**To:** design office
**Subject:** kick-off, autonomous weeding field robot

Our field research group needs a battery-electric robot that hoes between crop rows and loosens its own wheel tracks. We will build it for our own trials, five a year. Implements and electronics will change often, so everything must be easy to reach.

**Fits**
- Beds with wheel tracks 1.50 m apart and rows every 0.50 m
- Two implement couplings with ISO 730 pins and 683 mm between shoulders: one category 1 (mast 460 mm), one category 2 (mast 405 mm)
- Our 52 V chargers

**Work**
- 300 kg on each coupling; raised tools at least 150 mm off the ground
- Hoe corrected sideways by ±80 mm while driving
- 24 kW of drive power; 1.5 kN of implement drag up a 10% slope in soft soil; 12 km/h between fields
- Three hours of hoeing at 4 km/h on level ground per charge
- Turning circle of 10 m over its outermost points; moving sideways into its charging bay with an operator present
- All wheels on the ground when one of them stands 150 mm higher or lower than the rest

**Limits**
- 2.55 m wide, 2.20 m high, 1,900 kg with both implements
- Rain, dust and mud, 0 to 35 °C

**Safety**
- Working alone, in crops up to 150 mm high, it must stop before it reaches a person standing ahead
- An emergency stop within reach at every corner

**Making and cost**
Our workshop builds farm machinery from steel. It has no budget for moulds, patterns or press tools, and two fitters assemble each robot. Anything above 25 kg goes on the hoist. The aim is 60,000 euros a robot for parts and shop work.

---

## What the field asks of each wheel

I size at the 1,900 kg limit. With 0.1 for rolling in soft soil and 0.1 for the slope, the robot needs 0.2 × 1,900 × 9.81 + 1,500 = 5.2 kN of pull.

The rear wheels are loaded most when both implements are up, one 0.7 m behind their axle and one 1.5 m ahead of it: (650 + 300 × 3.44/2.74 + 300 × 1.24/2.74)/2 × 9.81 = 5.7 kN each. As the two sides won't weigh quite the same, I use 6 kN a wheel, and triple it for bumps.

## Room for a hoe that rises

A 2° heading error moves a tool 2.3 m from the machine's middle by 80 mm, which is the whole sideways correction. Between the axles, 0.2 m from the middle, the error is 7 mm. So the hoe goes under the belly and the looseners go behind.

| Choice | Taken | Loses | Why |
|---|---|---|---|
| Frame | one high spine on two towers | low side rails | the 2.27 m hoe bar rises until its top is at 1,024 mm, through any rail at axle height |
| Battery and controls | boxes beside the spine | boxes on top | 1,750 + 460 = 2,210 mm, over the height limit |
| Steering | all four wheels | front pair only | it can't drive sideways, and at 45° on the inner wheel its turning circle is 11 m against 8.1 m |
| Uneven ground | rocking front axle | four sprung legs | four sets of springs and guides cost more |
| Battery | lithium iron phosphate, 148 kg of modules | lead-acid | at 35 Wh/kg, 20 kWh weighs 570 kg and takes the robot past 1,900 kg |
| Lift | hydraulic cylinders | electric spindles | a spindle holds its height, while a valve can let the implement float on its wheels |

The spine is 140 × 140 × 5 tube. Its weakest section is the front leg, where two 48 mm cable holes leave about 60 cm³. A 300 kg hoe and the boxes put 3.7 kN·m there: 62 MPa, or 185 MPa in bumps, against 355. Fatigue at the holes' edges must still be worked out.

## One axle that rocks, one that doesn't

Both axles use the same 100 mm square beam on a 40 mm pin. The front one rocks ±8°, so its wheels may differ by 1,500 × sin 8° = 209 mm. Peak drive alone loads its bushes with 5.3 kN × 0.796/0.15 = 28 kN, or 14 MPa.

Eight M16 jack bolts lock the rear beam. If one rear wheel carries the whole axle, the roll is 11.4 × 0.75 = 8.6 kN·m. Two bolts share 8.6/0.09 = 96 kN, so they must be class 8.8.

## A wheel that turns ±90°

The wheel needs least room for its ±90° if the steering axis stands over the tyre's middle. A one-sided leg does this, and the wheel comes off with four M12 bolts. The leg is welded from plate, because twenty legs a year don't pay for a casting pattern.

The kingpin is 60 mm with a 36 mm bore and runs in two 30212 taper bearings. A side force of 4.2 kN at the ground loads them with about 4.2 × 0.81/0.094 = 36 kN, well under their static rating of about 110 kN.

The motor leads pass through the bore. At least 660 mm of free lead shares the twist: 90/0.66 = 136° a metre, within the ±180° of torsion cable.

| Axis | Needs | Has |
|---|---|---|
| Wheel | 5,200 × 0.34/4 = 442 N·m | 12.2 × 40 × 0.95 = 460 N·m; the reducer is rated 1,200 |
| Steering, standing | 0.7 × 6,000 × 0.17/√8 = 252 N·m | 1.4 × 208 × 0.86 = 250 N·m rated, 500 N·m peak for such short turns |
| Lift | 2.94 × 0.435 = 1.3 kN·m | 16.9 kN × 0.186 m = 3.1 kN·m at 110 bar, at the worst end |
| Hoe shift | about 1.9 kN for guides and soil, an estimate | 3.9 kN at 80 bar |

## Hitches and tools

Lift arms and top links are both 435 mm and stay parallel, so implements rise without tipping. The top link pulls hardest with the mid arms lowest: 2.94 × 0.75/0.406 = 5.4 kN. With the tools raised it is 5.1 kN, which bumps may triple.

The hoe rises 312 mm from work, while its four units drop 126 mm on their links. That leaves 186 mm under the tools. Each unit follows the ground on its own wheel, and a crank sets its depth. The hoe bar slides ±95 mm on two 35 mm rods in greased bronze bushes.

## Pieces for five robots a year

Cost and the ban on tooling point to stock tube, laser-cut plate and bought drives.

| Family | Material | Process and what it asks |
|---|---|---|
| Spine, beams, toolbars | S355 tube | sawn, drilled, welded; straight pieces only |
| Towers, legs, decks, tool heads | S355 plate | laser cut; bearing bores finished after welding |
| Housings and boxes | DC01, 2 mm | laser cut, bent; open corners for the brake |
| Lids, covers | stainless 304, 1.5 mm | laser cut, rolled |
| Kingpins, steering gears | 42CrMo4 | turned, the gears also hobbed, then hardened and ground |
| Steering pinions | 16MnCr5 | turned, hobbed, hardened, ground |
| Removable hitch pins | 42CrMo4 | turned, flats milled |
| Guide bushes | phosphor bronze | turned |
| Tines | 6 mm spring wire | bent |

Bought are motors, hub reducers, gear motors, wheels, cylinders, power pack, hooks, battery modules, inverters and control units. Of the electronics, only the small boards in the corner cabinets are our own.

## Power, signals and stopping

Two fused pairs of 70 mm² leads run inside the frame, one to each axle. Each corner cabinet holds its own inverter on a blown heat sink, its steering driver and a small board. Hoses to the front also run inside the spine.

A scanner watches 4 m ahead and 3 m wide, down to 180 mm. The brakes could give 4 × 23 × 40/0.34 = 10.8 kN, so soil grip sets the stop. At 0.4 g from 15 km/h it takes 2.2 m, plus about 1 m for 0.25 s of reaction. There is no scanner behind, so the robot drives only forward when alone. Sideways and reverse moves need an operator holding a button, at 0.3 m/s or less.

## Assembly and service

1. Weld and coat the frame, then build each axle aside with legs, wheels and housings.
2. Slide the axles into the towers from the front; fit yokes and pins.
3. Bolt the boxes onto their bearers. The battery pack comes on a lift table and is pushed in along two runners.
4. Fit lift frames and cylinders, cables and hoses.
5. Drop the implements' balls into the hooks and pin the top links.

Every cabinet and box has a door with quarter-turn locks. Whatever weighs over 25 kg goes on the hoist, each 37 kg battery module included.

## Check against the brief

The model doesn't yet have the changes that the table asks for before release: it still has the 19 mm pin and the axles' 250 A fuses, and lacks the category 2 ball and the safety controller's two speed rules.

| Target | Verdict |
|---|---|
| Tracks, rows, couplings, 52 V | met; 1,500 mm track, hoe units 500 mm apart, 683 mm between shoulders, masts of 460 and 405 mm, 4 × 13 = 52 V |
| 300 kg a hitch | steady load met by calculation at both ends of the lift; bumps to be tested, as they bring the mid top link's tower pin close to its yield point. Before release, this 19 mm pin must become 25.5 mm, (25.5/19)³ = 2.4 times as strong, and the link then needs a category 2 ball at that end |
| 150 mm under raised tools | met, 186 mm |
| ±80 mm shift | met, ±95 mm |
| 24 kW; 12 km/h | 4 × 6 kW installed, geared for 15 km/h, but holding 24 kW isn't shown: even without losses an axle draws 12,000/52 = 231 A through its 250 A fuse, so fuses and leads must be sized with the losses before release; 12 km/h missed when alone, as a safe stop allows only 8. Before release, the safety controller must allow 12 km/h, with the scanner live, while an operator follows, holds the button and watches the way beyond the scanner's field. The field group must be asked whether that will do |
| Drag on the slope | not shown; 5.2 of 5.4 kN leaves under 4% on a guessed soil resistance, which must be measured. Above 0.11, the reducers need a higher ratio than 40:1 |
| Three hours | to be tested; 18 kWh usable / 5.2 kW = 3.5 h |
| Turning circle, sideways parking | met, 8.1 m and ±90° |
| 150 mm unevenness | met, 209 mm |
| Width, height | met; 2.47 m allowing for the shift to both sides, 1.92 m |
| 1,900 kg | to be weighed; a sum of the pieces gives about 1,670 |
| Stop before a person | to be tested; at 0.2 g on wet ground, which nothing on board senses, a stop from 15 km/h takes about 5.5 m, more than the scanner's field. Before release, the safety controller must cap every run alone at 8 km/h: down a 10% slope, at the 0.1 g left there, the robot then stops in 3.1 m, and the scanner, 0.17 m behind the front of the safety edge, sees 3.8 m past it |
| Emergency stops | met, one on each corner, 1.27 m up and 55 mm in from the housing's outer side |
| Weather | to be tested |
| 60,000 euros | not costed, so prices and shop hours must be added up before release; stock tube, plate without tooling, bought drives and one axle beam for both ends serve it |

Weak spots, and what they still need:
- The bumper is narrower than the hoe bar and 380 mm up, so an unattended run can't rely on it; the scanner's stop must be proven first.
- With both implements up, the rear beam's walls may dent under the jack bolts if one wheel carries the whole axle. The bolts must be set evenly, and the walls worked out before release and thickened if they yield.
- The battery side is heavier by about 130 kg, which moves the centre of mass 30 mm sideways. The 6 kN a wheel covers this: 5.7 × 1.04 = 5.9 kN.
- The right loosener is set 95 mm outside its wheel track and must be slid in before work.
- Some clamp packers on the rear bar may need grinding to fit, so their thickness must be matched to the rail's before welding.

design.py (build123d, millimetres) builds the pieces and their assembly, and ends with product, the parts list, where each made piece names the folder of its shop programs. Its other words: bodies: what moves as one, the first standing still; joins: how the copies of a body hold; joints: a tree, each at 0 in the pose drawn; stops: copies that meet at the end of a range; loops: pins that close a linkage; couples: gears, screws, belts and cables; rolls: how it runs on the floor; cables: drawn only; order: each copy with the way it comes from, and how far; show: about six seconds of the product at work; along: threaded on before the wire is fixed; digs: goes into the ground; carries: the load of its use; yearly: how many are made in a year; spec: the ratings, loads, sizes and flows of such a product; drives: what moves each axis; tools: tool points with their payload. Part 1 of 6:

FILE: design.py
"""Four-wheel-driven, four-wheel-steered electric tool carrier, with a hoe on its mid hitch and two track looseners on its rear hitch.

x runs to the robot's right, y forward, z up; the origin is on the ground under the middle of the rear axle.
"""
from collections import defaultdict, namedtuple
from math import acos, asin, atan2, cos, degrees, dist, pi, radians, sin, sqrt, tan

from build123d import *


# Chassis
TRACK, WHEELBASE = 1500, 2740
SPINE, SPINE_WALL, SPINE_Z, STUB_Z, LEG_SLOPE = 140, 5, 1680, 1192, 62
MIDDLE, SPINE_L, REAR_STUB_L, FRONT_STUB_L = 1405, 1554, 485, 535
SPINE_LEG_L = (SPINE_Z - STUB_Z) / sin(radians(LEG_SLOPE))
DUCT_D, DUCT_X, DUCT_AT = 48, 29, 364  # cable entries in the legs
STUB_HOLES, STUB_TIE_HOLES, STUB_HOLE_Z = (25, 55), (235, 335), 35
JUNCTION, JUNCTION_Y, JUNCTION_Z = (130, 60, 36), sum(STUB_TIE_HOLES) / 2, 28  # one block a pole, on the side walls inside each stub
JUNCTION_GLAND_D, JUNCTION_GLAND_L, JUNCTION_PITCH, JUNCTION_X = 26, 24, 30, (SPINE - JUNCTION[2]) / 2 - SPINE_WALL  # an M20 gland for each lead
JUNCTION_SCREWS = [(y - JUNCTION_Y, s * (STUB_HOLE_Z - JUNCTION_Z)) for y in STUB_TIE_HOLES for s in (-1, 1)]
RADIO, RADIO_Y = (58, 42, 22), sum(STUB_HOLES) / 2  # the radio stop's receiver in the rear stub's mouth
RADIO_SCREWS = [(y - RADIO_Y, 0) for y in STUB_HOLES]
KNEE_T, KNEE_W, KNEE_ARM = 6, 110, 150
BEARER_W, BEARER_H, BEARER_L, BEARER_Y, BEARER_END, HANGER = 160, 60, 1210, 300, 20, 100
TOWER_T, TOWER_TOP, TOWER_SLOT, TOWER_SLOT_END = 10, 419, 64, -56
REAR_TOWER_FRONT, REAR_TOWER_BACK, FRONT_TOWER_FRONT, FRONT_TOWER_BACK = 200, -165, 230, -140
TOWER_WINDOW, TOWER_WINDOW_AT = (130, 110), (75, 160)
TOWER_BOLTS, TOWER_HOLES = [(-120, z) for z in (135, 185, 235)], [(200, 235), (200, 285)]  # fixing points on the front tower
TIE_SLOT, TIE_SLOTS = (26, 10), [(-103, 70), (-54, 115)]  # for hose ties on the rear tower, as wide as the plate is thick
BUMPER, BUMPER_WALL, BUMPER_L, BUMPER_Y, BUMPER_Z, BUMPER_ARM_L = 40, 4, 1800, 3250, 400, 390
BUMPER_ARM_X = (SPINE - BUMPER) / 2
EDGE_RAIL, EDGE_H, EDGE_D, EDGE_SCREWS = (24, 10, 2), 36, 70, range(-840, 841, 420)  # the safety edge on the bumper's front
SCANNER_Y, SCANNER_W, SCANNER_PLATE, SCANNER_SCREWS = 3170, 110, (SPINE - 20, 120, 5), [(0, -35), (0, 35)]
NODE_AT, NODE_T, NODE_PLUG_L, NODE_SCREWS = (125, -117), 35, 30, [(0, -22), (0, 22)]  # inside each tower, from the middle of its stub's mouth
NODE_SOCKETS = {name: (30 * (k % 4) - 45, 16 - 32 * (k // 4)) for k, name in enumerate(("left", "trunk", "onward", "right", "stop", "stroke", "valves", "lift"))}
KEY_HOLE = 18  # lets a screw and its key through the near wall of a tube

# Axles
BEAM, BEAM_WALL, BEAM_L, BEAM_Z = 100, 5, 1336, 796
ROCK, ROCK_PIN, ROCK_BUSH, ROCK_BUSH_L, ROCK_BOSS, ROCK_L, ROCK_FLANGE = 8, 40, 50, 50, 70, 200, 2.8
STOP_GAP = BEAM / 2 / cos(radians(ROCK)) + SPINE / 2 * tan(radians(ROCK))
STOP_T, STOP_L, YOKE_T, YOKE_H, YOKE_SCREW_X, SHIM_T = 25, ROCK_L + 6, 15, 180, 45, 8
YOKE_SCREWS = [(x * YOKE_SCREW_X, z * (STOP_GAP + STOP_T / 2)) for x in (-1, 1) for z in (-1, 1)]
YOKE_DOWELS, DOWEL_D, DOWEL_L, PIN_KEEPER = [(0, z * (STOP_GAP + STOP_T / 2)) for z in (-1, 1)], 12, 32, (12, 40, 8)
JACK_BOLTS, JACK_BOLT_L = [(x, y) for x in (-45, 45) for y in (-40, 40)], 45  # they lock the rear axle without play, and press over its side walls
FLOOR_T, DECK_T, DECK_OUT, DECK_IN, DECK_W, WEB_T, WEB_Y = 6, 12, -88, 185, 226, 6, 102
DECK_Z = BEAM_Z + BEAM / 2 + DECK_T

# Wheel and leg; x points inboard from the steering axis, z up from the hub
TYRE_D, TYRE_W, LUGS, LUG_H = 680, 170, 17, 27
LUG_ROWS = [(-8, 7, 305, 340, 28), (46, -3, 300, 338, 28), (86, -8, 280, 327, 28)]  # across, angle, root and top radius, width
HUB_Z = TYRE_D / 2
RIM_D, RIM_FLANGE_D, RIM_W, RIM_DISC = 406, 436, 128, 60
STAR_X, STAR_T, STAR_BORE, STAR_PCD, HUB_PCD, STAR_TIP, STAR_ROOT = 113, 12, 75, 280, 115, 190, 103
SPACER_D, SPACER_NECK, SPACER_COLLAR = 36, 28, 25
LEG_T, LEG_HEAD_T, LEG_W, LEG_TOP, LEG_OUT, LEG_IN, HUB_PLATE_X = 12, 15, 240, 372, -90, 170, 100
CHEEK_T, CHEEK_DEPTH, SKIRT_T, SKIRT_H, CABLE_NOTCH = 10, (40, 56), 6, 37, (70, 18)
CLEAT_X, CLEAT_H, CLEAT_SCREWS, LEAD_DROP, PHASE_D, HUB_LEAD_D = 140, 22, [(0, -38), (0, 38)], 8, 10, 7
GUARD_T, GUARD_DEPTH, GUARD_W, GUARD_FLAT, GUARD_SCREWS = 2, 14, 214, 136, [(x, y) for x in (-55, 70) for y in (-96, 96)]
REDUCER_PILOT, REDUCER_PCD, MOTOR_D, MOTOR_L, MOTOR_SHAFT, BRAKE_COVER_L = 150, 186, 160, 125, 25, 63
MOTOR_SPIGOT, MOTOR_SPIGOT_L = 110, 3.5  # IEC 60072 spigot, centred in the reducer
WHEEL_RATIO = 40

# Steering head
STEER_RANGE, MODULE, GEAR_TEETH, PINION_TEETH, BACKLASH = 90, 2.5, 72, 18, 0.15
GEAR_CENTRES = MODULE * (GEAR_TEETH + PINION_TEETH) / 2
GEAR_FACE, GEAR_HUB_D, GEAR_HUB_L, PINION_FACE, PINION_BORE = 25, 75, 14, 30, 20
CONE_D, CUP_D, BEARING_T, CONE_B, CUP_B = 60, 110, 23.75, 22, 19  # ISO 355 taper roller bearing 30212
CONE_SEAT, CUP_SEAT, GEAR_BORE, PINION_SHAFT = CONE_D + 0.02, CUP_D - 0.04, CONE_D, PINION_BORE - 0.02  # m6, N7, H7, and h7 in the pinion's H7 bore
SHAFT_SHOULDER, SHAFT_SHORT, SHAFT_TAP, PINION_WASHER = 25, 0.5, 16, (30, 4)  # the shaft ends inside the pinion, with a centre hole DIN 332 D M6
SLIP = 0.04  # play of spigots, and of the kingpin in the gear and in the cone that its nut sets
CARTRIDGE_D, CARTRIDGE_L, CARTRIDGE_FLANGE, CARTRIDGE_FLANGE_T, CARTRIDGE_PCD = 130, 118, 168, 14, 150
CARTRIDGE_PLAY = 0.12  # e8 in the bores of deck and floor plate
UPPER_SEAT, LOWER_SEAT, CUP_SHOULDER_D, COLLAR_D = -10, -80, 100, 128
SEAL_D, SEAL_OUT, SEAL_B = 75, 115, 12  # shaft seal of DIN 3760's form A
KINGPIN_Z = HUB_Z + LEG_TOP + LEG_HEAD_T
KINGPIN_FLANGE, KINGPIN_FLANGE_T, KINGPIN_PCD, KINGPIN_PILOT_L, KINGPIN_BORE, KINGPIN_L = 120, 11, 96, 4, 36, 242
BORE_PLUG_Z, BORE_PLUG_L, LEAD_PITCH = 10, 15, 11
KINGPIN_MOUTH_R = 3  # the motor's leads lean on the upper mouth of the bore
GEAR_Z = DECK_Z + UPPER_SEAT + BEARING_T
KEY_W, KEY_H, KEY_L, KEYSEAT_L, KEY_DEPTH, KEY_AT = 18, 11, 36, 45, 7, 25  # DIN 6885 parallel key with one square end
RING_NUT_THREAD, RING_NUT_D, RING_NUT_B = 55, 75, 11  # self-locking nut with the sizes of DIN 981 KM11
ENCODER_BORE, ENCODER_D, ENCODER_H, ENCODER_SCREW_X, SET_SCREW_Z = 45, 80, 18, 48, 23
PILLAR_D, PILLAR_L, PILLARS, BRIDGE_T = 25, 73, [(62, -88), (62, 88), (168, -68), (168, 68)], 8
PILLAR_SPIGOT, PILLAR_SPIGOT_L, PILLAR_SEAT = 14, 3, 3.5
GEARMOTOR_PILOT, GEARMOTOR_NOSE, GEARMOTOR_SCREW, GEARMOTOR_SHAFT_L, GEARMOTOR_L = 60, 24, 38, 56, 235
STOP_PIN, STOP_PIN_R, STOP_OVER, SWITCH_R, SWITCH_ANGLE, TARGET_ANGLE = 20, 66, 8, 60, 55, 153
PRESS = 0.04  # interference of dowels and bushes

# Corner housing; x points inboard from its middle, y toward its door, z up from its floor
HOUSING_X, HOUSING_H, NOSE_Y, CABINET_Y, CABINET_W, CABINET_D, DOOR_D, FLARE = 645, 484, -300, 150, 400, 135, 20, 4
HOUSING_Z = BEAM_Z - BEAM / 2
AXIS_X = HOUSING_X - TRACK / 2
SHEET, BRIGHT, PILOT, PANEL_HOLE = 2, 1.5, 3.2, 22.3
SIDE_L, LID_R, LID_LAP, LID_LOW, LID_SCREW_Z, LID_SCREW_X, LID_TOP_SCREW_X = 451, 130, 24, 304, 320, 205, 110
LID_NOSE_SCREWS = [(s * LID_SCREW_X, LID_SCREW_Z) for s in (-1, 1)]
RECESS_LOW, RECESS_HIGH, RECESS_D, GRILLE_H, GRILLE_FOOT = 112, 188, 20, 335, 52
SLOTS, SLOT_PITCH, SLOT_W, SLOT_L, SLOT_SLANT, SLOT_ROWS, SLOT_FIRST = 7, 52, 11, 112, -48, (56, 248), -149
SMALL_SLOTS, SMALL_SLOT = (-62, -24, 14), (30, 5)
FOOT_SCREWS = [(x, y) for x in (-150, 150) for y in (-260, 262)]
BUFFER_AT, BUFFER_D, BUFFER_H = (-200, -260), 40, 20  # under the outer corners of the front housings
COVER_FROM, COVER_L, COVER_H, COVER_EDGE = 110, 335, 312, 12
COVER_SCREWS = [(x * (COVER_L / 2 - COVER_EDGE), z * (COVER_H / 2 - COVER_EDGE)) for x in (-1, 1) for z in (-1, 1)]
COVER_AT = (COVER_FROM + COVER_L / 2, COVER_H / 2)
GLAND_AT, GLAND_SIZE, GLAND_OFFSET, GLAND_SCREWS = (32, 42), (88, 76), 24, [(-10, -28), (58, 28)]
VENT_AT, VENT_CUT, VENT_SIZE = (68, 152), 92, 108
STOP_BUTTON_AT, INNER_JACK_AT, OUTER_JACK_AT = (-145, 48), (50, 436), (45, 44)
JACK_L, SIDE_LAP, PUMP_ENTRY = 72, 0.68, (200, 325)
LOCK_X, LOCK_Z, KEEPER, TONGUE_AT = -150, (95, 390), (25, 40, 3), 26
GASKET_T, GASKET_GAP, DOOR_SWING = 4.5, 3, 90  # foam squeezed by a third
TONGUE_Z = -SHEET - TONGUE_AT
HINGE_L, HINGE_SCREW_Z, HINGE_SCREW_Y = 400, 160, 10
SIDE_PLUG_AT = (170, 405)
PLUG_LEAD, PLUG_ENTRY, PLUG_SCREW, LEAD_HOLE, LEAD_SLANT = 19, 105, 30, 24, 35  # DIN 43589 traction plug
POWER_D, PUMP_LEAD_D, HOSE_D, TRUNK_D, FEED_D, LEAD_D = 14, 8, 12, 10, 8, 5
WALL_DUCTS, WALL_DUCT_D, HUB_LEAD_LIFT = [(AXIS_X, 420), (120, 405), (40, 300)], 60, 16
BOW_START, BOW_CROWN, BOW_KNEE, BOW_FOOT, BOW_FAN = 115, (-50, 460), (-108, 350), 255, 2  # the leads' slack bow from gland to kingpin shares the steering's twist
INVERTER_AT, INVERTER_SIZE, INVERTER_SCREWS = (-30, 115), (200, 150), [(x, z) for x in (-92, 92) for z in (-65, 65)]
SINK_W, SINK_L, SINK_T, FIN_H, FIN_T, FINS, SINK_SCREWS = 230, 190, 8, 25, 2.5, 20, [(x, z) for x in (-92, 92) for z in (-86, 86)]
BLOWER_AT, BLOWER_L, BLOWER_D, BLOWER_SCREWS = (INVERTER_AT[0], 236), 190, 46, [(-103, 0), (103, 0)]
DRIVER_AT, DRIVER_SCREWS = (125, 130), [(0, -62), (0, 62)]
BOARD_AT, BOARD_SIZE, BOARD_T, BOARD_LIFT = (0, 405), (140, 90), 1.6, 8
BOARD_PLUGS = {"Trunk": (-56, 35, 12), "Stop button": (-6, 35, 4), "Steering sensors": (16, 35, 6), "Lamp and fan": (46, 35, 2),
               "Hub": (-56, -35, 7), "Inverter": (-25, -35, 12), "Steering driver": (24, -35, 8)}  # first pin and poles
BOARD_HOLES = [(x, y) for x in (-65, 65) for y in (-40, 40)]
PUMP_SCREWS, TANK_NECK = [(x, y) for x in (-70, 70) for y in (-110, 55)], 60
HOOD_W, HOOD_L, HOOD_H, HOOD_Y, HOOD_SCREWS = 222, 235, 170, -150, [(-45, 45), (45, 45)]

# Overhead boxes; x points inboard from the middle of the underside
BOX_L, BOX_W, BOX_H, BOX_CHAMFER, BOX_X, BOX_Z = 1200, 470, 460, 85, 385, 1437
BOX_BOLT_X, BOX_FITTING_Y, BOX_LOCK_Z, BOX_HINGE_SCREW = 185, 370, 50, 38
BOX_BOLTS = [(x * BOX_BOLT_X, y * BEARER_Y) for x in (-1, 1) for y in (-1, 1)]
BOX_HINGE_AT, BOX_HINGE_ROW, CLINCH_HOLE = (-BOX_W / 2 - 6, BOX_H + 6), (-13, 13), 6.4
DOOR_RIB, DOOR_RIB_L, DOOR_RIBS, ROOF_RIB_L = 20, 1110, (95, 378), 1020
DOOR_FRAME, DOOR_FRAME_T, GASKET_INSET, GASKET_W = 20, 3, 4, 12  # the gasket lies on a flat frame in the box's mouth
DOOR_FRAME_X = SHEET + GASKET_GAP + DOOR_FRAME_T - BOX_W / 2  # its inner face
STAY_L, STAY_STROKE, STAY_EYE_W, STAY_SHOULDER, STAY_LUG = 365, 150, 9, 10, (30, 20, 6)  # gas springs of the box doors
STAY_POST_D = 16
STAY_FOOT, STAY_HEAD, STAY_Y = (DOOR_FRAME_X + STAY_POST_D / 2, 130), (-213, 358), (DOOR_RIB_L + STAY_SHOULDER) / 2  # shut, they lie past dead centre
STAY_POST_L = BOX_L / 2 - SHEET - STAY_Y - STAY_SHOULDER / 2
PANEL_W, PANEL_LOW, PANEL_SEAM, PANEL_HIGH, PANEL_SCREW_X, PANEL_EDGE = 456, 90, 180, 370, 213, 14
BOX_WINDOW_W, BOX_WINDOWS = 390, [(118, 158), (190, 350)]  # the panels are bedded on sealant over these
BATTERY_PLUGS, CONTROL_PLUGS, BOX_PLUG_Z = (-98, 26, 150), (95,), 228
SEAM_SCREW, SPARE_SCREWS = (0, PANEL_SEAM - PANEL_EDGE), [(-28, 258), (28, 258)]  # on the control box only
CHAMFER_SCREWS = [(-170, -22), (-170, 22)]  # on the battery box's rear chamfer
PUMP_LEAD_AT, WALL_LEAD_AT, COAX_HOLE = (40, 142), (505, 408), 14
DATA_JACK_AT, DATA_JACK_L, OUTLETS, LINK_JACK_X = (-20, 140), 50, {48: -55, 24: -130}, 95
TRUNK_JACK_AT = (165, 140)
FAN_AT, FAN_CUT, FAN_D = (420, 320), 92, 112
ARM, ARM_L, ARM_X, ARM_Z, ANTENNA_BACK, ANTENNA_D, ANTENNA_THREAD = 35, 590, -195, 408, 50, 150, 15.875  # 5/8-11 UNC
ANTENNA_LEAD_X, ARM_FOOT = -150, (60, 100, 6)
CABLE_TIES, TIE_W, TIE_T = (790, 970), 7.6, 1.5
AIR_SLOT, AIR_SLOTS, KEY_SWITCH_X = (120, 6), [(x, 15 * k) for x in (-70, 70) for k in range(-2, 3)], -185
MODULE_L, MODULE_W, MODULE_H, MODULES, POLE_X, POLE_Y, POLE_H = 232, 330, 280, 4, 105, 87, 8
CLAMP_T, CLAMP_FLANGE, CLAMP_SCREW, SHELF_W, SHELF_T = 3, 40, (50, 25), 140, 15
PACK_RAIL, PACK_RAIL_T, PACK_PLAY, PACK_FOOT, PACK_SCREW_X, PACK_EYE_X = 30, 3, 1.5, (340, 24, 10), 120, 105
RUNNER, RUNNER_FROM, RUNNER_TO, RUNNER_LIP, RUNNER_LEAD, FENCE_T = 25, -220, 205, 8, (16, 4), 8  # the pack slides in on two runners, over the sill and the box's screws
PAD_T, PAD_GAP, HOLD_DOWN, HOLD_DOWN_X = 6, 4, (30, 40), 148  # sponge rubber, squeezed by a third, clamps the modules from above and from both ends
BUS_PITCH, END_POLE = MODULE_L - 2 * POLE_Y, (MODULES - 1) * MODULE_L / 2 + POLE_Y
BUS_END, POLE_BAR_X, POLE_BAR_R = 16, 77, 8
BUS_BAR, BUS_SCREWS = (40, BUS_PITCH + 2 * BUS_END, 6), [(0, -BUS_PITCH / 2), (0, BUS_PITCH / 2)]
PACK_FLOOR = SHEET + RUNNER
PACK_Z, PACK_END = PACK_FLOOR + PACK_FOOT[2] + PACK_RAIL_T, MODULES * MODULE_L / 2 + PAD_GAP
PACK_TOP, POLE_Z = PACK_Z + MODULE_H + PAD_GAP, PACK_Z + MODULE_H + POLE_H
PACK_SCREWS = [(x * PACK_SCREW_X, y * BEARER_Y) for x in (-1, 1) for y in (-1, 1)]
SWITCHGEAR_H, TERMINAL_H, TERMINAL_TAP, LEAD_STUDS, LEAD_STUD_Z, LEAD_STUD_L, FOOT_SCREW = 56, 70, 14, (-24, 0, 24), 30, 12, 45
SWITCHGEAR = {"Main fuse": (120, (40, -40)), "Contactor": (80, (24, -24)), "Branch fuses": (120, (45,)), "Minus block": (90, (-25,))}  # length, and the terminals that take bars
SHELF_PARTS = {"Main fuse": 395, "Contactor": 273, "Branch fuses": 146, "Battery manager": -160, "Minus block": -410}  # neighbours' terminals lie a bus bar apart
CHASSIS_L, CHASSIS_H, CHASSIS_D, RAIL_L, RAIL_Z, RAIL_SCREWS = 960, 360, 22, 860, 80, range(-400, 401, 100)
CHASSIS_PARTS, CHASSIS_PART_Z = {"Control fuses": -400, "Contactor": -280, "Pump controller": -130, "Converter": 90, "Inertial sensor": 300}, -90
PUMP_STUD_X, PUMP_STUD_Y = 18, 50
RAIL_PARTS = {"Safety relay": (-385, 45), "Rail fuses": (-336, 36), "Safety controller": (-287, 45), "Controller": (-165, 180), "Computer": (40, 190), "Receiver": (210, 100), "Router": (330, 80)}  # place and width
AERIAL_AT = (0, RAIL_PARTS["Router"][0])  # on the control box's roof

# Hitches; from the lower pivot
PIN, PIN_PLAY, ARM_BUSH, LIFT_ARM_T, LIFT_ARM_H, LIFT_ARM_X = 20, 0.3, 24, 15, 70, 88
LIFT_BEAM, LIFT_BEAM_L, LIFT_BEAM_AT, RAM_AT, LINK_L, RAM_X = 60, 840, 310, 230, 435, 108.5
Ram = namedtuple("Ram", "bore rod tube closed stroke pin eye eye_w")
LIFT_RAM, SHIFT_RAM, STROKE_SOCKET = Ram(40, 25, 50, 360, 230, 20, 40, 25), Ram(32, 20, 40, 350, 200, 16, 32, 20), 90
MID_RAM = LIFT_RAM._replace(closed=396, stroke=200)  # it bottoms before the headstock reaches the boxes
PIN_LUG_T, CLEVIS_T, SHOULDER_SPAN, YOKE_PLAY = 20, 10, 683, 1
Category = namedtuple("Category", "lower top mast ball bore ball_w hook_t top_bore top_w")
CAT_1, CAT_2 = Category(22, 19, 460, 44, 22.4, 35, 25, 19.3, 44), Category(28, 25.5, 405, 56, 28.7, 45, 32, 25.7, 51)  # pins, balls and span of ISO 730 categories 1 and 2N; the rear mast and both lifts are less than a tractor's
LATCH, LATCH_TRAVEL, BALL_PLAY, LINCH_HOLE = (42, 16, 12), 17, 0.1, 6.5
Hitch = namedtuple("Hitch", "name y z droop ram_top lift category ram")
REAR_HITCH, MID_HITCH = Hitch("Rear", -38, 562, 27, (-168, 456), (-7, 51), CAT_2, LIFT_RAM), Hitch("Mid", 2665, 520, 21, (-187, 478), (-7, 42), CAT_1, MID_RAM)  # pivots and ranges
PINS = {"Rock pin": (ROCK_PIN, STOP_L + 2 * YOKE_T + 1, 24), "Pivot pin": (PIN, 192, 16), "Ram pin": (PIN, 243, 16), "Barrel pin": (PIN, 51.5, 16),
        "Tower pin": (CAT_1.top, 161, 16), "Rear tower pin": (CAT_2.top, 161, 20)}  # diameter, grip, thread
HITCH_PINS = {"Mid lower pin": (CAT_1.lower, 56), "Mid top pin": (CAT_1.top, 65.5), "Rear lower pin": (CAT_2.lower, 66.5), "Rear top pin": (CAT_2.top, 72.5)}  # diameter, grip up to the linch pin
PIN_HEAD, PIN_FLATS, PIN_TUBE_D = 10, {PIN: 27, ROCK_PIN: 46, CAT_1.top: 24, CAT_2.top: 32, CAT_2.lower: 36}, 40
SLEEVE_D, REAR_SLEEVE_D, RAM_SLEEVE_D, RAM_SLEEVE_L = 32, 38, 46, 15.5
LIFT_SENSOR_X = 220
VALVE_AT, VALVE_H, VALVE_SCREWS = (110, 275), 55, [(-40, 0), (40, 0)]
OIL_SENSOR_AT, OIL_SENSOR_TIP = (-19, 32), 85

# Implements
BAR, BAR_WALL, BAR_Z, RAIL_T, RAIL_LIP, END_STOP = 100, 4, 612, 8, 15, 35
REAR_BAR_Y, REAR_BAR_L, MID_BAR_Y, MID_BAR_L = -475, 1880, 1450, 2270
REAR_UNITS, MID_UNITS = (-750, 845), (-750, -250, 250, 750)  # where the units are clamped
SADDLE_W, SADDLE_T, SADDLE_R, SADDLE_EAR, SADDLE_BOLT, SOLE_T = 86, 6, 8, 55, (26, 88), 10
SADDLE_NIP = 0.5  # the bolts spring the ears down by this much onto their packers, which clamps the bar
SADDLE_BOLTS = [(x * SADDLE_BOLT[0], y * SADDLE_BOLT[1]) for x in (-1, 1) for y in (-1, 1)]
STOCK, STOCK_WALL, STOCK_TOP, STOCK_LEAN, STOCK_SLOPE = 50, 3, (2030, 1122), 8, 21
STOCK_LEG_L, STOCK_RAIL_L, STOCK_POST_L, STOCK_LOW_Z = 720, 305, 410, 725
STOCK_X = (SHOULDER_SPAN + STOCK) / 2
STOCK_POST_Y = STOCK_TOP[0] - STOCK_RAIL_L * cos(radians(STOCK_SLOPE))
STOCK_LOW_Y = STOCK_TOP[0] + (STOCK_TOP[1] - STOCK_LOW_Z) * tan(radians(STOCK_LEAN))
(REAR_PIN_Y, REAR_PIN_Z), (MID_PIN_Y, MID_PIN_Z) = ((h.y - LINK_L * cos(radians(h.droop)), h.z - LINK_L * sin(radians(h.droop))) for h in (REAR_HITCH, MID_HITCH))
MAST_D, MAST_L, MAST_X = 25, 270, 320
SHIFT, GUIDE_D, GUIDE_BUSH, GUIDE_L, GUIDE_Y, GUIDE_Z, GUIDE_T, CARRIAGE_T = 95, 35, 50, 1028, 1665, (640, 765), 20, 12
GUIDE_WASHER, TIE_AT, SHIFT_PAD_X, SHIFT_PAD_T, SHIFT_ARM_T = (50, 6), (1595, 767), -545, 20, 15
GUIDE_EDGE, GUIDE_FLANGE, GUIDE_OVERHANG, GUIDE_PLAY, WIPER_D, WIPER_B = 40, 56, 12, 0.1, 45, 7
GREASE_GROOVE, GREASE_DEPTH, GREASE_HOLE = 5, 1, 3
SHIFT_NECK, SHIFT_CROTCH, SHIFT_FOOT = (24, 30), 65, (70, 45)
SHIFT_ARM_X = SHIFT_PAD_X + SHIFT_RAM.closed + SHIFT_RAM.stroke / 2
PROP_BEAM, PROP_BEAM_L, PROP_Y, PROP, PROP_LOW, PROP_L = 60, 1670, 1900, 50, 150, 790
PROP_SLEEVE_LOW, PROP_SLEEVE_L, PROP_BOLT_Z, PROP_PITCH, PROP_WHEEL_D, PROP_WHEEL_W, PROP_HUB = 436, 324, 600, 95, 390, 140, (-79.5, 61.5)

# Weeding units; head from the toolbar's lower rear edge, all else from the ground under the post's rear face
Unit = namedtuple("Unit", "name head_top spread link post_pivot beam strap down up")
HOE, LOOSENER = Unit("Hoe", 133, 210, 200, 703, 380, 335, 57, 33), Unit("Loosener", 83, 145, 155, 659, 215, 185, 32, 25)
LINK_W, LINK_H, LINK_WALL, LINK_END, PIVOT_HOLE, HEAD_PIVOT_Y = 70, 30, 3, 18, 12.2, -38
HEAD_T, HEAD_BACK, HEAD_FRONT, HEAD_NOSE, HEAD_ABOVE, HEAD_BELOW, HEAD_WEB_T = 8, -70, -3, 134, 22, 46, 6
HEAD_GAP, PIVOT_SLEEVE, LINK_BUSH, LINK_BOSS = LINK_W + 3.5, 16, 18, 22  # the links turn in bushes, on sleeves that their bolts clamp
LINK_STOP_D, LINK_STOP_AT, CLAMP_BLOCK, CLAMP_BLOCK_Z, STRAP_W, STRAP_T = 10, 25, (50, 15), -20, 32, 4
POST_T, POST_D, POST_LOW, POST_PIVOT_Y, POST_ABOVE, POST_WINDOW = 5, 55, 340, 35, 20, 76
GAUGE_D, GAUGE_W, GAUGE_HUB, GAUGE_Y, STALK_SLOPE = 270, 74, 83, 205, 54
FORK_W, FORK_T, FORK_GAP, FORK_R, FORK_L, FORK_TIP = 35, 6, 84, 18, 164, 20
STALK, STALK_L, STALK_NUT_T, TELESCOPE, TELESCOPE_AT, TELESCOPE_L, CAP_T = 35, 256, 10, 40, 295, 270, 15
CRANK_D, CRANK_AT, CRANK_THREAD, DRAG_T, DRAG_GAP = 10, 370, 165, 3, 2.7
CRANK_COLLAR, CRANK_PIN, CAP_AT = (20, 10), 3, TELESCOPE_AT + TELESCOPE_L - CAP_T
STALK_TRAVEL = (-10, (GAUGE_Y - POST_D) * cos(radians(STALK_SLOPE)) + (POST_LOW - GAUGE_D / 2) * sin(radians(STALK_SLOPE)) - FORK_L)
STALK_STOP_AT = FORK_L + STALK_L + STALK_TRAVEL[0] - CRANK_PIN / 2  # a cross pin under the nut keeps the stalk on its screw
COLLARS_AT = (CAP_AT - CRANK_COLLAR[1] / 2, CAP_AT + CAP_T + DRAG_GAP + CRANK_COLLAR[1] / 2)
CRANK_MOVES = [("FEED", 228), ("BEND", 90, 15), ("FEED", 50), ("TURN", 180), ("BEND", 90, 15), ("FEED", 40)]
FORK_LEG = FORK_TIP + FORK_L - FORK_T / 2 - FORK_R
FORK_MOVES = [("FEED", FORK_LEG), ("BEND", 90, FORK_R), ("FEED", FORK_GAP + FORK_T - 2 * FORK_R), ("BEND", 90, FORK_R), ("FEED", FORK_LEG)]
TOOL_BEAM_Z, TOOL_BEAM_H, TOOL_BEAM_T, HOLDER_W, HOLDER_D, HOE_HOLDER_L, LOOSENER_HOLDER_L = 392, 50, 6, 50, 30, 68, 132
STEM_SCREW_Y = -25  # a screw for a tool's stem, parked in the left beam between two nuts
TINE_BARS, TINE_BAR, TINE_PLACES = (-75, -165), (400, 30, 12), (170, 60)
TINE_RAIL, TAIL, TAIL_L, TAIL_Y, TAIL_HOLES = (30, 12), 30, 480, -325, (-210, -70, 70, 210)
TINE_D, TINE_EYE, TINE_COIL, TINE_SKEW, TINE_RAKE = 6, 9, 18, 12, 48
TINE_MOVES = [("FEED", 14), ("BEND", 180, TINE_EYE), ("FEED", 38), ("TURN", -90 - TINE_SKEW), ("BEND", 180, TINE_COIL), ("TURN", -TINE_SKEW), ("BEND", 180, TINE_COIL),
              ("TURN", -TINE_SKEW), ("BEND", 180, TINE_COIL), ("TURN", -TINE_SKEW), ("BEND", 180 - TINE_RAKE, TINE_COIL), ("FEED", 405), ("TURN", 180), ("BEND", 90 - TINE_RAKE, TINE_COIL), ("FEED", 98)]
TINE_START = (-TINE_EYE, -14, TINE_D / 2)
SHANK_T, SHANK_Y, SHANK_BOLTS, SHARE_W, SHARE_Y = 12, -90, (-110, -250), 160, 70
SHARE_PIN, SHARE_PIN_AT = 5, (-12, 15)

# Fasteners: across flats or head diameter, and height; for lock nuts the height of the hexagon, and overall
HEX = {6: (10, 4), 8: (13, 5.3), 10: (16, 6.4), 12: (18, 7.5), 14: (21, 8.8), 16: (24, 10), 20: (30, 12.5), 24: (36, 15)}
CAP = {3: (5.5, 2.5), 4: (7, 3), 5: (8.5, 4), 6: (10, 5), 8: (13, 6), 10: (16, 8), 12: (18, 10)}
LOCK_NUT = {6: (5.2, 7), 8: (6.8, 9.2), 10: (8.4, 11.4), 12: (10.8, 14.4), 16: (14.8, 19.1), 20: (18, 22.8), 24: (21.5, 27.1)}
WASHER = {16: (30, 3), 20: (37, 3), 24: (44, 4)}
COARSE = {6: 1, 8: 1.25, 10: 1.5, 12: 1.75, 14: 2, 16: 2, 20: 2.5, 24: 3}

X, Y, Z = Vector(1, 0, 0), Vector(0, 1, 0), Vector(0, 0, 1)
CUT = Mode.SUBTRACT
STANDING = (Align.CENTER, Align.CENTER, Align.MIN)


def polar(r, angle, about=(0, 0)):
    return about[0] + r * cos(radians(angle)), about[1] + r * sin(radians(angle))


def ring(pcd, count, start=0):
    return [polar(pcd / 2, start + 360 * k / count) for k in range(count)]


def around(centre, points):
    return [(centre[0] + u, centre[1] + v) for u, v in points]


def outline(corners, plane=Plane.XY):
    """A sketch through corners (u, v), or (u, v, radius) where they are rounded."""
    if sum(a[0] * b[1] - b[0] * a[1] for a, b in zip(corners, corners[1:] + corners[:1])) < 0:
        corners = corners[::-1]
    with BuildSketch(plane) as sketch:
        Polygon(*[c[:2] for c in corners], align=None)
        for u, v, r in (c for c in corners if len(c) == 3):
            fillet(sketch.vertices().sort_by_distance((u, v, 0))[0], r)
    return sketch.sketch


def folded(path, t, r, plane):
    """The section of a sheet of thickness t whose middle follows path, with inside radius r."""
    points = [Vector(p) for p in path]
    ways = [(b - a).normalized() for a, b in zip(points, points[1:])]
    sides = {1: [], -1: []}
    for p, before, after in zip(points, ways[:1] + ways, ways + ways[-1:]):
        mitre, turn = Z.cross(before + after) / (1 + before.dot(after)), before.cross(after).Z
        for side, corners in sides.items():
            q = p + mitre * (side * t / 2)
            corners.append((q.X, q.Y, r if turn * side > 0 else r + t) if abs(turn) > 1e-9 else (q.X, q.Y))
    return outline(sides[1] + sides[-1][::-1], plane)


def box_section(w, h, wall, z=0):
    with BuildSketch(Plane.XY.offset(z)) as sketch:
        RectangleRounded(w, h, 2 * wall)
        RectangleRounded(w - 2 * wall, h - 2 * wall, wall, mode=CUT)
    return sketch.sketch


def holes(points, d, plane=Plane.XY, reach=30):
    """Holes at points of a plane, reach deep to both sides of it."""
    with BuildSketch(plane) as sketch:
        with Locations(*points):
            Circle(d / 2)
    extrude(sketch.sketch, reach, both=True, mode=CUT)


def wall_holes(points, d, access, depth):
    """Screw holes in the wall of a tube that lies at y = depth, and wider holes opposite them."""
    holes(points, d, Plane.XZ.offset(-depth), 10)
    holes(points, access, Plane.XZ.offset(depth), 10)


def boss(d, low, high, points=((0, 0),), plane=Plane.XY, mode=Mode.ADD):
    with BuildSketch(plane.offset(low)) as sketch:
        with Locations(*points):
            Circle(d / 2)
    extrude(sketch.sketch, high - low, mode=mode)


def pad(w, h, low, high, points=((0, 0),), r=0, plane=Plane.XY, mode=Mode.ADD):
    with BuildSketch(plane.offset(low)) as sketch:
        with Locations(*points):
            RectangleRounded(w, h, r) if r else Rectangle(w, h)
    extrude(sketch.sketch, high - low, mode=mode)


def profile(corners):
    """The half section of a round piece, from corners (diameter, z) or (diameter, z, radius)."""
    return outline([(c[0] / 2, *c[1:]) for c in corners], Plane.XZ)


def gear_outline(teeth):
    """Involute teeth of 20 degrees, one of them on +x."""
    pitch = MODULE * teeth / 2
    base, root, tip = pitch * cos(radians(20)), pitch - 1.25 * MODULE, pitch + MODULE

    def half_angle(r):
        roll = sqrt(max(r * r / (base * base) - 1, 0))
        return degrees((pi * MODULE / 2 - BACKLASH) / (2 * pitch) + tan(radians(20)) - radians(20) - roll + asin(roll / sqrt(1 + roll * roll)))

    radii = [max(base, root) + (tip - max(base, root)) * k / 4 for k in range(5)]
    with BuildLine() as tooth:
        for side in (-1, 1):
            Spline(*[polar(r, side * half_angle(r)) for r in radii])
            if root < base:
                Line(*[polar(r, side * half_angle(r)) for r in (root, base)])
        ThreePointArc(*[polar(tip, side * half_angle(tip)) for side in (-1, 0, 1)])
        ThreePointArc(*[polar(root, a) for a in (half_angle(root), 180 / teeth, 360 / teeth - half_angle(root))])
    return Face(Wire([edge.rotate(Axis.Z, 360 * k / teeth) for k in range(teeth) for edge in tooth.edges()]))


def bent_wire(d, moves, start, heading, toward):
    """Round wire along the moves of a wire bender."""
    point, section = Vector(start), Plane(start, z_dir=heading)
    with BuildPart() as wire:
        with BuildLine() as path:
            for word, size, *radius in moves:
                if word == "FEED":
                    point = Line(point, point + heading * size) @ 1
                elif word == "TURN":
                    toward = toward.rotate(Axis((0, 0, 0), heading), size)
                else:
                    centre, axis = point + toward * radius[0], Axis((0, 0, 0), heading.cross(toward))
                    point = ThreePointArc(*[centre + (point - centre).rotate(axis, a) for a in (0, size / 2, size)]) @ 1
                    heading, toward = heading.rotate(axis, size), toward.rotate(axis, size)
        with BuildSketch(section):
            Circle(d / 2)
        sweep(path=path.wire())
    return wire.part


def tube(w, h, wall, length, start=0, end=0):
    """Box tube along z; a cut of start or end degrees moves by its tangent times y."""
    with BuildPart() as piece:
        extrude(box_section(w, h, wall, -h), length + 2 * h)
        split(bisect_by=Plane((0, 0, 0), z_dir=(0, -sin(radians(start)), cos(radians(start)))))
        split(bisect_by=Plane((0, 0, length), z_dir=(0, sin(radians(end)), -cos(radians(end)))))
    return piece.part


def angle_section(leg, t):
    return outline([(0, 0), (leg, 0), (leg, t), (t, t), (t, leg), (0, leg)])


def sleeve(outer, inner, length, edge=0.5):
    with BuildPart() as piece:
        Cylinder(outer / 2, length, align=STANDING)
        Hole(inner / 2)
        chamfer(piece.edges().filter_by(GeomType.CIRCLE), edge)
    return piece.part


def flat(length, width, t, points=(), d=0):
    """A rectangular plate about its middle, with holes."""
    with BuildPart() as plate:
        pad(length, width, -t / 2, t / 2)
        if points:
            holes(points, d)
    return plate.part


# Frame

def make_spine():
    return tube(SPINE, SPINE, SPINE_WALL, SPINE_L, LEG_SLOPE / 2, -LEG_SLOPE / 2)


def make_spine_leg():
    with BuildPart() as leg:
        add(tube(SPINE, SPINE, SPINE_WALL, SPINE_LEG_L, -LEG_SLOPE / 2, -LEG_SLOPE / 2))
        holes([(-DUCT_X, DUCT_AT), (DUCT_X, DUCT_AT)], DUCT_D, Plane.XZ.offset(-SPINE / 2))
    return leg.part


def stub(length):
    with BuildPart() as piece:
        add(tube(SPINE, SPINE, SPINE_WALL, length, 0, LEG_SLOPE / 2))
        holes([(-STUB_HOLE_Z, z) for z in STUB_HOLES + STUB_TIE_HOLES], 6.6, Plane.YZ, SPINE)
    return piece.part


def make_rear_stub():
    return stub(REAR_STUB_L)


def make_front_stub():
    return stub(FRONT_STUB_L)


def make_knee_plate():
    with BuildPart() as plate:
        with BuildSketch():
            for angle in (0, 180 + LEG_SLOPE):
                with Locations(polar(KNEE_ARM / 2, angle)):
                    SlotCenterToCenter(KNEE_ARM, KNEE_W, rotation=angle)
        extrude(amount=KNEE_T / 2, both=True)
    return plate.part


def make_hanger():
    with BuildPart() as hanger:
        add(tube(HANGER, HANGER, 5, SPINE_Z - SPINE / 2 - BOX_Z))
        holes([(0, 30)], 6, Plane.XZ.offset(HANGER / 2))  # vent
    return hanger.part


def make_bearer():
    with BuildPart() as bearer:
        add(tube(BEARER_W, BEARER_H, 4, BEARER_L, BEARER_END, -BEARER_END))
        wall_holes([(0, BEARER_L / 2 + s * BOX_X + x) for s in (-1, 1) for x in (-BOX_BOLT_X, BOX_BOLT_X)], 11, KEY_HOLE, -BEARER_H / 2)
        wall_holes([(0, BEARER_L / 2 - BOX_X + x) for x in (-PACK_SCREW_X, PACK_SCREW_X)], 9, KEY_HOLE, -BEARER_H / 2)
    return bearer.part


def tower_front(front):
    """The front edge of a tower plate from the top down, with the slot for the axle beam; the origin is the beam's middle."""
    return [(front, TOWER_TOP, 20), (front, TOWER_SLOT), (TOWER_SLOT_END, TOWER_SLOT, 6), (TOWER_SLOT_END, -TOWER_SLOT, 6), (front, -TOWER_SLOT)]


def tower_pins(hitch, axle_y):
    return around((hitch.y - axle_y, hitch.z - BEAM_Z), [(0, 0), (0, hitch.category.mast), hitch.ram_top])

def node_screws(way, stub_length, axle_y):
    y = MIDDLE + way * (SPINE_L / 2 + SPINE_LEG_L * cos(radians(LEG_SLOPE)) + stub_length - NODE_AT[0])
    return around((y - axle_y, STUB_Z + NODE_AT[1] - BEAM_Z), NODE_SCREWS)


def make_rear_tower_plate():
    with BuildPart() as plate:
        (py, pz), _, (ry, rz) = pins = tower_pins(REAR_HITCH, 0)
        extrude(outline(tower_front(REAR_TOWER_FRONT) + [
            (REAR_TOWER_FRONT, pz + 120, 30), (py + 60, pz - 45, 30), (py - 50, pz - 45, 30), (REAR_TOWER_BACK, pz + 80, 30), (REAR_TOWER_BACK, rz - 55, 20),
            (ry - 35, rz - 30, 20), (ry - 35, rz + 35, 30), (ry + 70, rz + 88, 20), (py - 12, rz + 88, 10), (py - 12, TOWER_TOP, 20)]), TOWER_T / 2, both=True)
        holes(pins[::2], PIN + PIN_PLAY)
        holes([pins[1]], REAR_HITCH.category.top + PIN_PLAY)
        holes(around(VALVE_AT, VALVE_SCREWS), 8)
        holes(node_screws(-1, REAR_STUB_L, 0), 6.6)
        with BuildSketch():
            with Locations(*TIE_SLOTS):
                SlotOverall(*TIE_SLOT, rotation=90)
        extrude(amount=TOWER_T, both=True, mode=CUT)
    return plate.part


def make_front_tower_plate():
    with BuildPart() as plate:
        (py, pz), _, (ry, rz) = pins = tower_pins(MID_HITCH, WHEELBASE)
        foot = BUMPER_Z - BEAM_Z
        extrude(outline(tower_front(FRONT_TOWER_FRONT) + [
            (FRONT_TOWER_FRONT, foot, 10), (FRONT_TOWER_FRONT - 110, foot, 20), (py + 55, pz - 45, 30), (FRONT_TOWER_BACK, pz - 45, 30), (FRONT_TOWER_BACK, rz - 50, 30),
            (ry - 35, rz - 32, 20), (ry - 35, rz + 117, 20), (py - 15, rz + 182, 10), (py - 15, TOWER_TOP, 10)]), TOWER_T / 2, both=True)
        holes(pins[::2], PIN + PIN_PLAY)
        holes([pins[1]], MID_HITCH.category.top + PIN_PLAY)
        holes(around(VALVE_AT, VALVE_SCREWS), 8)
        holes(node_screws(1, FRONT_STUB_L, WHEELBASE) + TOWER_HOLES, 6.6)
        holes(TOWER_BOLTS, 10)
        pad(*TOWER_WINDOW, -TOWER_T, TOWER_T, [TOWER_WINDOW_AT], 45, mode=CUT)
    return plate.part


def make_stop_plate():
    with BuildPart() as plate:
        pad(SPINE, STOP_L, -STOP_T / 2, STOP_T / 2)
        holes([(-YOKE_SCREW_X, 0), (YOKE_SCREW_X, 0)], 12, Plane.XZ.offset(-STOP_L / 2), 30)
        holes([(0, 0)], DOWEL_D - PRESS, Plane.XZ.offset(-STOP_L / 2), 22)
        holes(JACK_BOLTS, 16)
    return plate.part


def make_fixed_yoke():
    return flat(SPINE, YOKE_H, YOKE_T, [(0, 0)], ROCK_PIN)


def make_bolted_yoke():
    with BuildPart() as yoke:
        pad(SPINE - 2, YOKE_H, -YOKE_T / 2, YOKE_T / 2, r=6)
        holes([(0, 0)], ROCK_PIN)
        holes(YOKE_SCREWS, 13)
        holes(YOKE_DOWELS, DOWEL_D + 0.02)
    return yoke.part


def make_pin_keeper():
    return flat(*PIN_KEEPER)


def make_bumper_arm():
    with BuildPart() as arm:
        extrude(box_section(BUMPER, BUMPER, BUMPER_WALL), BUMPER_ARM_L)
        holes([(0, BUMPER_ARM_L - BUMPER / 2)], 11, Plane.XZ.offset(-BUMPER / 2), 10)
    return arm.part


def make_bumper():
    with BuildPart() as bar:
        extrude(box_section(BUMPER, BUMPER, BUMPER_WALL), BUMPER_L / 2, both=True)
        wall_holes([(0, -BUMPER_ARM_X), (0, BUMPER_ARM_X)], 11, KEY_HOLE, BUMPER / 2)
        holes([(0, x) for x in EDGE_SCREWS], 4, Plane.YZ.offset(BUMPER / 2), 10)
    return bar.part


def make_bumper_cap():
    with BuildPart() as cap:
        pad(BUMPER, BUMPER, 0, 55, r=2 * BUMPER_WALL)
        chamfer(cap.edges().group_by(Axis.Z)[-1], 5)
        pad(BUMPER - 2 * BUMPER_WALL, BUMPER - 2 * BUMPER_WALL, -25, 0, r=BUMPER_WALL)  # its ribs are drawn pressed flat
    return cap.part


def make_edge_rail():
    with BuildPart() as rail:
        w, h, t = EDGE_RAIL
        half = [(w / 2, 0), (w / 2, h), (w / 2 - 2 * t, h), (w / 2 - 2 * t, h - t), (w / 2 - t, h - t), (w / 2 - t, t)]
        extrude(outline(half + [(-u, v) for u, v in half[::-1]], Plane.YZ), BUMPER_L / 2, both=True)
        holes([(x, 0) for x in EDGE_SCREWS], 4.5)
    return rail.part


def make_safety_edge():
    with BuildPart() as edge:
        w, h, t = EDGE_RAIL
        neck, side = w / 2 - 2 * t, EDGE_H / 2
        half = [(neck - 1, h - t - 1.5), (neck + 0.8, h - t), (neck, h - t), (neck, h), (side, h), (side, EDGE_D, side - 1)]
        extrude(outline(half + [(-c[0], *c[1:]) for c in half[::-1]], Plane.YZ), BUMPER_L / 2, both=True)
        pad(EDGE_H - 6, EDGE_D - h - 8, -BUMPER_L / 2, BUMPER_L / 2, [(0, (EDGE_D + h) / 2)], side - 4, Plane.YZ, CUT)  # the contact chains inside are left out
    return edge.part


def make_scanner_plate():
    return flat(*SCANNER_PLATE, SCANNER_SCREWS, 6.6)


def make_scanner():
    with BuildPart() as scanner:
        pad(SCANNER_W, SCANNER_W, 0, 70, r=20)
        revolve(profile([(0, 70), (76, 70), (98, 110), (104, 110), (104, 122, 4), (0, 122)]))  # window and cap
        boss(16, SCANNER_W / 2, SCANNER_W / 2 + 30, [(0, 35)], Plane.XZ)  # keyed plug
        holes(SCANNER_SCREWS, 6, reach=12)
    return scanner.part


# Axles and steering heads

def make_axle_beam():
    with BuildPart() as beam:
        extrude(box_section(BEAM, BEAM, BEAM_WALL), BEAM_L / 2, both=True)
        holes([(0, 0)], ROCK_BOSS + 0.2, Plane.YZ, BEAM)
    return beam.part


def make_rock_boss():
    with BuildPart() as piece:
        seat = ROCK_BUSH_L + 2
        end = [(ROCK_PIN + 2, seat), (ROCK_BUSH, seat), (ROCK_BUSH, 1), (ROCK_BUSH + 2, 0), (ROCK_BOSS - 2, 0), (ROCK_BOSS, 1)]
        revolve(profile(end + [(d, ROCK_L - z) for d, z in end[::-1]]))
    return piece.part


def make_rock_bush():
    with BuildPart() as bush:
        boss(ROCK_BUSH + PRESS, -ROCK_BUSH_L, 0)
        boss(65, 0, ROCK_FLANGE)
        Hole(ROCK_PIN / 2 + 0.02)
    return bush.part


def make_lock_shim():
    return flat(SPINE - 10, BEAM, SHIM_T)


def half_width(y):
    """Half the housing's outside width, which flares toward the nose."""
    return CABINET_W / 2 + (CABINET_Y - y) * tan(radians(FLARE))


def housing_plan(inset):
    ends = (NOSE_Y - 10, CABINET_Y + 50)
    return outline([(half_width(y) - inset, y) for y in ends] + [(inset - half_width(y), y) for y in ends[::-1]])


def make_floor_plate():
    with BuildPart() as plate:
        edge = [(half_width(NOSE_Y), NOSE_Y), (CABINET_W / 2, CABINET_Y), (CABINET_W / 2, CABINET_Y + CABINET_D)]
        extrude(outline(edge + [(-x, y) for x, y in edge[::-1]]), FLOOR_T / 2, both=True)
        holes([(AXIS_X, 0)], CARTRIDGE_D)
        holes([*FOOT_SCREWS, BUFFER_AT], 6)
    return plate.part


def make_buffer():
    with BuildPart() as buffer:
        revolve(profile([(0, -FLOOR_T), (6, -FLOOR_T), (6, 0), (BUFFER_D, 0), (BUFFER_D, BUFFER_H, 3), (0, BUFFER_H)]))
    return buffer.part


def make_deck():
    with BuildPart() as plate:
        pad(DECK_IN - DECK_OUT, DECK_W, -DECK_T, 0, [((DECK_IN + DECK_OUT) / 2, 0)], 8)
        holes([(0, 0)], CARTRIDGE_D)
        holes(ring(CARTRIDGE_PCD, 6, 30) + PILLARS, 8)
        holes(PILLARS, PILLAR_SPIGOT, reach=PILLAR_SEAT)
    return plate.part


def make_deck_web():
    return flat(DECK_IN - DECK_OUT - 20, BEAM, WEB_T)


def make_cartridge():
    with BuildPart() as housing:
        flange, top, low = CARTRIDGE_FLANGE_T, CARTRIDGE_FLANGE_T + SEAL_B, -CARTRIDGE_L
        body, seat = CARTRIDGE_D - CARTRIDGE_PLAY, SEAL_OUT - PRESS
        revolve(profile([(SEAL_OUT + 2, top), (COLLAR_D, top), (COLLAR_D, flange), (CARTRIDGE_FLANGE - 2, flange), (CARTRIDGE_FLANGE, flange - 1), (CARTRIDGE_FLANGE, 0), (body, 0), (body, low + 1), (body - 2, low),
                         (SEAL_OUT + 2, low), (seat, low + 1), (seat, low + SEAL_B), (CUP_D + 2, low + SEAL_B), (CUP_SEAT, low + SEAL_B + 1), (CUP_SEAT, LOWER_SEAT), (CUP_SHOULDER_D, LOWER_SEAT),
                         (CUP_SHOULDER_D, UPPER_SEAT), (CUP_SEAT, UPPER_SEAT), (CUP_SEAT, flange - 1), (CUP_D + 2, flange), (seat, flange), (seat, top - 1)]))
        holes(ring(CARTRIDGE_PCD, 6, 30), 9, reach=top)
    return housing.part


def make_bearing_cup():
    with BuildPart() as cup:
        revolve(profile([(94, 0), (CUP_D - 3, 0), (CUP_D, 1.5), (CUP_D, CUP_B), (104, CUP_B)]))
    return cup.part


def make_bearing_cone():
    with BuildPart() as cone:
        revolve(profile([(CONE_D, BEARING_T - CONE_B), (94.9, BEARING_T - CONE_B), (103.98, CUP_B), (96, BEARING_T - 2), (80, BEARING_T - 2), (80, BEARING_T), (CONE_D + 4, BEARING_T), (CONE_D, BEARING_T - 2)]))
    return cone.part


def make_kingpin_seal():
    with BuildPart() as seal:
        revolve(profile([(SEAL_D, 0), (SEAL_OUT, 0), (SEAL_OUT, SEAL_B), (SEAL_OUT - 5, SEAL_B), (SEAL_OUT - 5, 3), (SEAL_D + 6, 3), (SEAL_D + 6, 9), (SEAL_D, 9)]))
    return seal.part


SEAT_END = GEAR_Z + GEAR_HUB_L + GEAR_FACE - KINGPIN_Z - 3.75
THREAD_END = SEAT_END + 18


def make_kingpin():
    with BuildPart() as pin:
        shoulder = DECK_Z + LOWER_SEAT - BEARING_T - KINGPIN_Z
        revolve(profile([(KINGPIN_BORE + 12, -KINGPIN_PILOT_L), (CONE_D - 2, -KINGPIN_PILOT_L), (CONE_D, 1 - KINGPIN_PILOT_L), (CONE_D, 0), (KINGPIN_FLANGE, 0), (KINGPIN_FLANGE, KINGPIN_FLANGE_T),
                         (SEAL_D, KINGPIN_FLANGE_T), (SEAL_D, shoulder - 2), (SEAL_D - 2, shoulder), (CONE_SEAT, shoulder), (CONE_SEAT, shoulder + CONE_B),
                         (CONE_D - SLIP, shoulder + CONE_B), (CONE_D - SLIP, SEAT_END - 1), (CONE_D - 1, SEAT_END),
                         (RING_NUT_THREAD - 3, SEAT_END), (RING_NUT_THREAD - 3, SEAT_END + 4), (RING_NUT_THREAD, SEAT_END + 4), (RING_NUT_THREAD, THREAD_END - 1.5), (RING_NUT_THREAD - 3, THREAD_END),
                         (ENCODER_BORE, THREAD_END), (ENCODER_BORE, KINGPIN_L - 1), (ENCODER_BORE - 2, KINGPIN_L), (KINGPIN_BORE, KINGPIN_L, KINGPIN_MOUTH_R), (KINGPIN_BORE, 6 - KINGPIN_PILOT_L)]))
        holes(ring(KINGPIN_PCD, 6, 30), 10, reach=KINGPIN_FLANGE_T)
        with BuildSketch(Plane.YZ.offset(CONE_D / 2 - KEY_DEPTH)):
            with Locations((0, GEAR_Z + KEY_AT - KINGPIN_Z)):
                SlotOverall(KEYSEAT_L, KEY_W, rotation=90)
        extrude(amount=KEY_H, mode=CUT)
    return pin.part


def make_bore_plug():
    with BuildPart() as plug:
        boss(KINGPIN_BORE + 1, 0, BORE_PLUG_L)
        with BuildSketch():
            SlotCenterToCenter(2 * LEAD_PITCH, PHASE_D, rotation=90)
        extrude(amount=BORE_PLUG_L, mode=CUT)
        holes([(-LEAD_PITCH, 0)], HUB_LEAD_D)
    return plug.part


def make_key():
    with BuildPart() as key:
        with BuildSketch(Plane.YZ):
            SlotOverall(KEYSEAT_L, KEY_W, rotation=90)
        extrude(amount=KEY_H)
        split(bisect_by=Plane.XY.offset(KEY_L - KEYSEAT_L / 2), keep=Keep.BOTTOM)
    return key.part


GEAR_KEYWAY, PINION_KEYWAY = (KEY_W, 34.4), (6, 12.8)  # width, and reach from the axis; the corner radii of keyways are left out


def make_steering_gear():
    with BuildPart() as gear:
        extrude(gear_outline(GEAR_TEETH), GEAR_FACE, Z)
        boss(GEAR_HUB_D, -GEAR_HUB_L, 0)  # the track of the upper seal
        chamfer(gear.edges().sort_by(Axis.Z)[0], 1)
        Hole(GEAR_BORE / 2)
        chamfer(gear.edges().filter_by(GeomType.CIRCLE).sort_by(SortBy.RADIUS)[:2], 1)
        pad(GEAR_KEYWAY[1], GEAR_KEYWAY[0], -GEAR_HUB_L, GEAR_FACE, [(GEAR_KEYWAY[1] / 2, 0)], mode=CUT)
        holes([(-STOP_PIN_R, 0)], STOP_PIN - PRESS)
        holes([polar(SWITCH_R, a) for a in (-TARGET_ANGLE, TARGET_ANGLE)], 16)  # targets of the limit switches
    return gear.part


def make_steering_pinion():
    with BuildPart() as pinion:
        extrude(gear_outline(PINION_TEETH), PINION_FACE, Z)
        Hole(PINION_BORE / 2)
        chamfer(pinion.edges().filter_by(GeomType.CIRCLE).sort_by(SortBy.RADIUS)[:2], 0.5)
        pad(PINION_KEYWAY[1], PINION_KEYWAY[0], 0, PINION_FACE, [(PINION_KEYWAY[1] / 2, 0)], mode=CUT)
    return pinion.part


def make_pinion_washer():
    with BuildPart() as washer:
        boss(PINION_WASHER[0], 0, PINION_WASHER[1])
        Hole(3.3)
    return washer.part


def make_ring_nut():
    with BuildPart() as nut:
        add(sleeve(RING_NUT_D, RING_NUT_THREAD, RING_NUT_B))
        with PolarLocations(RING_NUT_D / 2, 4):
            Box(6, 7, RING_NUT_B, align=STANDING, mode=CUT)
    return nut.part


def make_stop_pin():
    with BuildPart() as pin:
        boss(STOP_PIN, 0, 50)
        chamfer(pin.edges().filter_by(GeomType.CIRCLE), 1)
    return pin.part


def make_pillar():
    with BuildPart() as pillar:
        d = PILLAR_SPIGOT - SLIP
        foot = [(8.5, -PILLAR_SPIGOT_L), (d - 1, -PILLAR_SPIGOT_L), (d, 0.5 - PILLAR_SPIGOT_L), (d, 0), (PILLAR_D, 0)]
        revolve(profile(foot + [(u, PILLAR_L - z) for u, z in foot[::-1]]))
    return pillar.part


GEARMOTOR_SCREWS = [(x * GEARMOTOR_SCREW, y * GEARMOTOR_SCREW) for x in (-1, 1) for y in (-1, 1)]


def make_bridge():
    with BuildPart() as plate:
        pad(DECK_IN - DECK_OUT, 206, 0, BRIDGE_T, [((DECK_IN + DECK_OUT) / 2, 0)], 25)
        holes([(0, 0)], ENCODER_BORE + 5)
        holes([(GEAR_CENTRES, 0)], GEARMOTOR_PILOT)
        holes(around((GEAR_CENTRES, 0), GEARMOTOR_SCREWS), 6)
        holes(PILLARS, 8.5)
        holes(PILLARS, PILLAR_SPIGOT, reach=PILLAR_SEAT)
        holes([(-ENCODER_SCREW_X, 0), (ENCODER_SCREW_X, 0)], 4)
        holes([polar(SWITCH_R, a) for a in (-SWITCH_ANGLE, SWITCH_ANGLE)], 12)
        with BuildSketch():  # the ends of this slot are the hard stops
            with BuildLine(mode=Mode.PRIVATE):
                arc = CenterArc((0, 0), STOP_PIN_R, 180 - STEER_RANGE - STOP_OVER, 2 * (STEER_RANGE + STOP_OVER))
            SlotArc(arc, STOP_PIN + 2)
        extrude(amount=BRIDGE_T, mode=CUT)
    return plate.part


def make_steering_motor():
    with BuildPart() as motor:
        pad(90, 90, 0, 10, r=6)
        boss(GEARMOTOR_PILOT - SLIP, -GEARMOTOR_NOSE, 0)  # holds the output bearing close to the pinion
        boss(88, 10, 100)  # planetary stages
        pad(80, 80, 100, GEARMOTOR_L - 40, r=24)
        boss(76, GEARMOTOR_L - 40, GEARMOTOR_L)  # brake
        boss(22, -56, -38, [(0, 170)], Plane.XZ)  # keyed socket
        holes(GEARMOTOR_SCREWS, 6.6)
        holes([(0, 0)], SHAFT_SHOULDER + 0.06, reach=40)
    return motor.part


SHAFT_END = SHAFT_SHORT - GEARMOTOR_SHAFT_L
